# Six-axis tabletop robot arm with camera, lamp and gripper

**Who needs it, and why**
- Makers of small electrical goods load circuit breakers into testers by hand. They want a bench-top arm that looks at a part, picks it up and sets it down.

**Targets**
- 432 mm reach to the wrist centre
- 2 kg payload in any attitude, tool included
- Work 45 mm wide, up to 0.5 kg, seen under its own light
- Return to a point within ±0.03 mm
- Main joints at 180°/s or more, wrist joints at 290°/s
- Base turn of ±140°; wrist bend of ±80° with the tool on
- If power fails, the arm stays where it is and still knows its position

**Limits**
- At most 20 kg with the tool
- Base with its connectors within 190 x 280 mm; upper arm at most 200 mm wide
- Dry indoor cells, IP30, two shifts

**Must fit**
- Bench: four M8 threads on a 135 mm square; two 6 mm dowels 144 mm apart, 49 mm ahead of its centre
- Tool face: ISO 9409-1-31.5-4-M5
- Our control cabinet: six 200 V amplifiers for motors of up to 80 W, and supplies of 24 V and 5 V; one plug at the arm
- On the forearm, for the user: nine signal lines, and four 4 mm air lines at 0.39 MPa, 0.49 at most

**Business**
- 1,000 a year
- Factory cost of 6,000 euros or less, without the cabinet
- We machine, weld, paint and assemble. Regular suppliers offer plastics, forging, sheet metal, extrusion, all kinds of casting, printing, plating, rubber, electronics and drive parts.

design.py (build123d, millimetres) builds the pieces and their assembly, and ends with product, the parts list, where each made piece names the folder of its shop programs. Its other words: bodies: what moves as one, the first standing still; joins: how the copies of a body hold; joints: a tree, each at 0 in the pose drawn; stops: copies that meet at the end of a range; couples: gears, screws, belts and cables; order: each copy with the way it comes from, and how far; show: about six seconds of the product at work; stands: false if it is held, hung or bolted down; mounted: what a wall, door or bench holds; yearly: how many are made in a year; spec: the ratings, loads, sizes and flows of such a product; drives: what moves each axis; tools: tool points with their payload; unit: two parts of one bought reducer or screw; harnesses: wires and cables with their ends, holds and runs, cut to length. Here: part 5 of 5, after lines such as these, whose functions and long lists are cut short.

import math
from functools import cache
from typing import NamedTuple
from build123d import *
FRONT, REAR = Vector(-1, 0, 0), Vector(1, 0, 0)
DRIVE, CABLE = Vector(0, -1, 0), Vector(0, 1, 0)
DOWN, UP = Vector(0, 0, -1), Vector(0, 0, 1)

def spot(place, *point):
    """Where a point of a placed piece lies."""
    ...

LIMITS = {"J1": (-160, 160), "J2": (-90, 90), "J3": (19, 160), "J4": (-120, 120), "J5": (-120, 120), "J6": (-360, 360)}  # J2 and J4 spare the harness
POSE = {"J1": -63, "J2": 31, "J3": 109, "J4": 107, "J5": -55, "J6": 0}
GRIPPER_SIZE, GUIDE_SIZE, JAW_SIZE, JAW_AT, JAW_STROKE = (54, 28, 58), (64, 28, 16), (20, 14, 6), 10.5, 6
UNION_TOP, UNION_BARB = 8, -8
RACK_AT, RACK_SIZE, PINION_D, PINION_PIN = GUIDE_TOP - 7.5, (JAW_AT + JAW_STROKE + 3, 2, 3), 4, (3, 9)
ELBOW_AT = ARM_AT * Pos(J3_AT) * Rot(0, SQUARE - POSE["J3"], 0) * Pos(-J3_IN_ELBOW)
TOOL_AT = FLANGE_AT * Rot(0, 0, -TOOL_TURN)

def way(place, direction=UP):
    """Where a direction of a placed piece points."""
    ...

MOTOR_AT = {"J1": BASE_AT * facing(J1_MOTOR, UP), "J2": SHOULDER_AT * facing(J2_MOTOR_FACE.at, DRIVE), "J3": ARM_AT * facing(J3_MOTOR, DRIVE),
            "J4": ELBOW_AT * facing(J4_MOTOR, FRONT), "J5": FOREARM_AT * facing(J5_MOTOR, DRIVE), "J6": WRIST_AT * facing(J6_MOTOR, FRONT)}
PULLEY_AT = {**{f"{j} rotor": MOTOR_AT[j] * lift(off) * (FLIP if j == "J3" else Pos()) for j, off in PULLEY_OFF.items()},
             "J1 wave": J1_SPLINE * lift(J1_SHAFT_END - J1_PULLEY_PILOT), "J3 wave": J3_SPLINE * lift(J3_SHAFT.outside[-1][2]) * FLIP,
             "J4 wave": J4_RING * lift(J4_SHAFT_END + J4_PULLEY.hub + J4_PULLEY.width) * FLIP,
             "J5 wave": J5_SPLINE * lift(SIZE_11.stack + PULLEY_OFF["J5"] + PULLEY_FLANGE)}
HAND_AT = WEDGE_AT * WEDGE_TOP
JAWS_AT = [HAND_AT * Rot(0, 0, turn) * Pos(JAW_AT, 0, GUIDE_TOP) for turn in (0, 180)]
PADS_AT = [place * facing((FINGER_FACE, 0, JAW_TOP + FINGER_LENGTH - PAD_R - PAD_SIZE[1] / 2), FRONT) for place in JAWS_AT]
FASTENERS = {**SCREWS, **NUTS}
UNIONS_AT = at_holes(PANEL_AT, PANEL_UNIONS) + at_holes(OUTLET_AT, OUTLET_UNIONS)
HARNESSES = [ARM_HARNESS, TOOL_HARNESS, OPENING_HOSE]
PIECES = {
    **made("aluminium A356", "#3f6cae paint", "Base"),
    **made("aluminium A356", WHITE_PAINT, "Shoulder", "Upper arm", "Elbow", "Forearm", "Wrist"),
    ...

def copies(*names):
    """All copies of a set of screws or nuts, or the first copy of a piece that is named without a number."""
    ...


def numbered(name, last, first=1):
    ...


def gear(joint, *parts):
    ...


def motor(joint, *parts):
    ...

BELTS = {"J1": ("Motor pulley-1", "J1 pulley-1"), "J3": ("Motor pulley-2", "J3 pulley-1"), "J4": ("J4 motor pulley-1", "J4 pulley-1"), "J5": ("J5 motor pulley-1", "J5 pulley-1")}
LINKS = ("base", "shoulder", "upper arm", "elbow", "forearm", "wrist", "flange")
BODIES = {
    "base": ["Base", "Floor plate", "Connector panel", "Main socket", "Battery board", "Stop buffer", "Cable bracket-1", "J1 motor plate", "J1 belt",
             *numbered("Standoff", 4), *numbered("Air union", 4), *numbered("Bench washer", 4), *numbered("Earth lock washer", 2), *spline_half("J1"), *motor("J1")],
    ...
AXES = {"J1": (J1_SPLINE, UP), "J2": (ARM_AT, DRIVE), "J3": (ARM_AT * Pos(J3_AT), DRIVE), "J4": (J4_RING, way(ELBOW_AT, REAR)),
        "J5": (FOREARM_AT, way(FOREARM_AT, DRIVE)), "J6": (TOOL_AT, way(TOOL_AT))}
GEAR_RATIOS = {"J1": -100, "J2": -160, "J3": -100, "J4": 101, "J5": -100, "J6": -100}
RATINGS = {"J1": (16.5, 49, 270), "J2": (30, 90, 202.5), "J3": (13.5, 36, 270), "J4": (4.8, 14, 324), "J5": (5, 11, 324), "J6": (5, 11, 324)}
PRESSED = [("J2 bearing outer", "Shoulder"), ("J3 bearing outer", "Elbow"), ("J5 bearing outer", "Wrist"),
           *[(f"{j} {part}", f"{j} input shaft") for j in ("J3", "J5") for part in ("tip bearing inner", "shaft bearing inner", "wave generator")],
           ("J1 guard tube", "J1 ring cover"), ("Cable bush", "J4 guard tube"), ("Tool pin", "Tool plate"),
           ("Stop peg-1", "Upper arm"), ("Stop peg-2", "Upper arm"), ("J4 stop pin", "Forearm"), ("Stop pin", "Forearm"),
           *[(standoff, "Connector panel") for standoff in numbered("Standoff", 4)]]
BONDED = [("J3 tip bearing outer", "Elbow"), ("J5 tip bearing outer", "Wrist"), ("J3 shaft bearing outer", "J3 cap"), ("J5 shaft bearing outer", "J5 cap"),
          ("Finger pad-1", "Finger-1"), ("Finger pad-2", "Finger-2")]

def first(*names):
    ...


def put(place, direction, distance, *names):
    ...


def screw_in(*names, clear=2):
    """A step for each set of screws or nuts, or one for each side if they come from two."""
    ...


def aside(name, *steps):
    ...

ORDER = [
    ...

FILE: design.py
    # The tool
    aside("hand", first("Tool plate"), put(TOOL_AT, DOWN, 15, "Tool pin"), put(TOOL_AT, UP, 15, "Gripper wedge"), *screw_in("Wedge screw")),
    put(TOOL_AT, UP, 15, "@hand"), *screw_in("Tool screw"), put(TOOL_AT, UP, 40, "Cable bracket-5", "Cable bracket-6"), *screw_in("Tool bracket screw", clear=30),
    put(HAND_AT, UP, 15, "Gripper", "Gripper pinion", "Right jaw", "Left jaw"),
    {**screw_in("Gripper screw")[0], "aside": {jaw: way(place, REAR) * JAW_STROKE for jaw, place in zip(copies("Right jaw", "Left jaw"), JAWS_AT)}},  # between the open jaws
    put(HAND_AT, UP, 15, "Finger-1", "Finger-2"), *screw_in("Right finger screw", "Left finger screw"),
    *[put(place, UP, 10, pad) for place, pad in zip(PADS_AT, numbered("Finger pad", 2))],
    put(TOOL_AT, UP, 15, "Camera"), *screw_in("Camera screw"),
    put(TOOL_AT, UP, 15, "Lamp post-1", "Lamp post-2"), put(TOOL_AT, UP, 35, "Lamp", "Lamp diffuser"),
    {"put": copies("Lamp screw"), "path": [way(TOOL_AT, DOWN) * 62, way(TOOL_AT, CABLE) * 70]},
    put(ELBOW_AT, UP, 15, "Tie saddle"), *screw_in("Saddle screw"),
]

product = {
    "name": "Six-axis tabletop robot arm, 432 mm reach, with camera, lamp and gripper",
    "yearly": 1000,
    "pieces": PIECES,
    "bodies": {body: copies(*names, *[name for name, s in FASTENERS.items() if s.body == body]) for body, names in BODIES.items()},
    "joins": [[*copies(a, b), "press"] for a, b in PRESSED] + [[*copies(a, b), "glue"] for a, b in BONDED],
    # The ranges are the bare robot's, each with a hard stop just past it (J4's lies 43 degrees past, and J6 has none).
    # This tool pinches its hoses past 90 degrees of J5 and meets the forearm past 100, so its controller keeps J5 within 90; a range cannot say so
    "joints": [
        *[{"name": j, "type": "hinge", "on": LINKS[k], "moves": LINKS[k + 1], "at": place.position, "axis": axis, "range": [end - POSE[j] for end in LIMITS[j]]}
          for k, (j, (place, axis)) in enumerate(AXES.items())],
        *[{"name": f"{j} wave", "type": "hinge", "on": LINKS[k], "moves": f"{j} wave", "at": PULLEY_AT[f"{j} wave"].position, "axis": AXES[j][1]} for k, j in enumerate(AXES) if j in BELTS],
        *[{"name": f"{j} rotor", "type": "hinge", "on": LINKS[k], "moves": f"{j} rotor", "at": MOTOR_AT[j].position, "axis": AXES[j][1]} for k, j in enumerate(AXES)],
        *[{"name": name, "type": "slide", "on": "flange", "moves": body, "at": place.position, "axis": way(place, FRONT), "range": [-JAW_STROKE, 0]}
          for name, body, place in zip(("grip", "left grip"), ("right jaw", "left jaw"), JAWS_AT)],
        {"name": "grip pinion", "type": "hinge", "on": "flange", "moves": "pinion", "at": spot(HAND_AT, 0, 0, RACK_AT), "axis": way(HAND_AT)},
    ],
    "stops": [{"joint": name, "at": end, "between": [jaw, "Gripper-1"]} for name, jaw in (("grip", "Right jaw-1"), ("left grip", "Left jaw-1")) for end in (-JAW_STROKE, 0)],
    "couples": [
        *[{"follows": f"{j} wave" if j in BELTS else f"{j} rotor", "drive": j, "ratio": ratio, "between": copies(*gear(j, "wave generator", "flexspline" if ratio < 0 else "circular spline")), "unit": True}
          for j, ratio in GEAR_RATIOS.items()],
        *[{"follows": f"{j} rotor", "drive": f"{j} wave", "between": list(wheels), "belt": f"{j} belt-1"} for j, wheels in BELTS.items()],
        {"follows": "grip pinion", "drive": "grip", "ratio": math.degrees(2 / PINION_D), "between": ["Gripper pinion-1", "Right jaw-1"], "unit": True},
        {"follows": "left grip", "drive": "grip pinion", "ratio": math.radians(PINION_D / 2), "between": ["Left jaw-1", "Gripper pinion-1"], "unit": True},
    ],
    "drives": [
        *[{"joint": j, "by": motor(j, "Stator", "Rotor"), "rated": rated, "peak": peak, "speed": speed, "brake": True} for j, (rated, peak, speed) in RATINGS.items()],
        {"joint": "grip", "by": ["Gripper-1", "Right jaw-1"], "rated": 66, "peak": 84, "speed": 60},  # both jaws: 33 N each at 0.39 MPa, 42 at 0.49; the piston gives 122 and 154
    ],
    "tools": [{"on": "Tool flange-1", "at": TOOL_AT.position, "payload_kg": 2}],  # the tool drawn here is part of this load
    "harnesses": HARNESSES,
    "order": ORDER,
    "show": [
        {"light": True, "seconds": 0.5},
        {"move": {"J2": 4, "J3": -8, "J4": -107, "J5": 95, "J6": -70, "grip": -JAW_STROKE}, "seconds": 1.3},
        {"move": {"J2": 12, "J3": -6, "J5": 87}, "seconds": 0.5},
        {"move": {"grip": -JAW_STROKE / 2}, "seconds": 0.3},
        {"move": {"J1": 60, "J2": -22, "J3": -20, "J5": 130, "J6": -120}, "seconds": 0.9},
        {"move": {"J1": 165, "J2": 12, "J3": -6, "J5": 87, "J6": -200}, "seconds": 1.1},
        {"move": {"grip": -JAW_STROKE}, "seconds": 0.3},
        {"move": {"J1": 0, "J2": 0, "J3": 0, "J4": 0, "J5": 0, "J6": 0, "grip": 0}, "seconds": 1.5},
    ],
    "stands": False,
    "mounted": copies("Base", "Bench bolt"),
    "spec": {
        "grams": 16400,
        "ip": 30,
        "flows": [{"of": "air", "bar": 4.9, "in": spot(UNIONS_AT[k], 0, 0, UNION_TOP - 1), "out": spot(UNIONS_AT[k + 4], 0, 0, UNION_TOP - 1), "bore": 2} for k in range(4)],
        "mates": [["Tool flange-1", "PCD 31.5"], ["Base-1", "holes 135"]],
    },
}
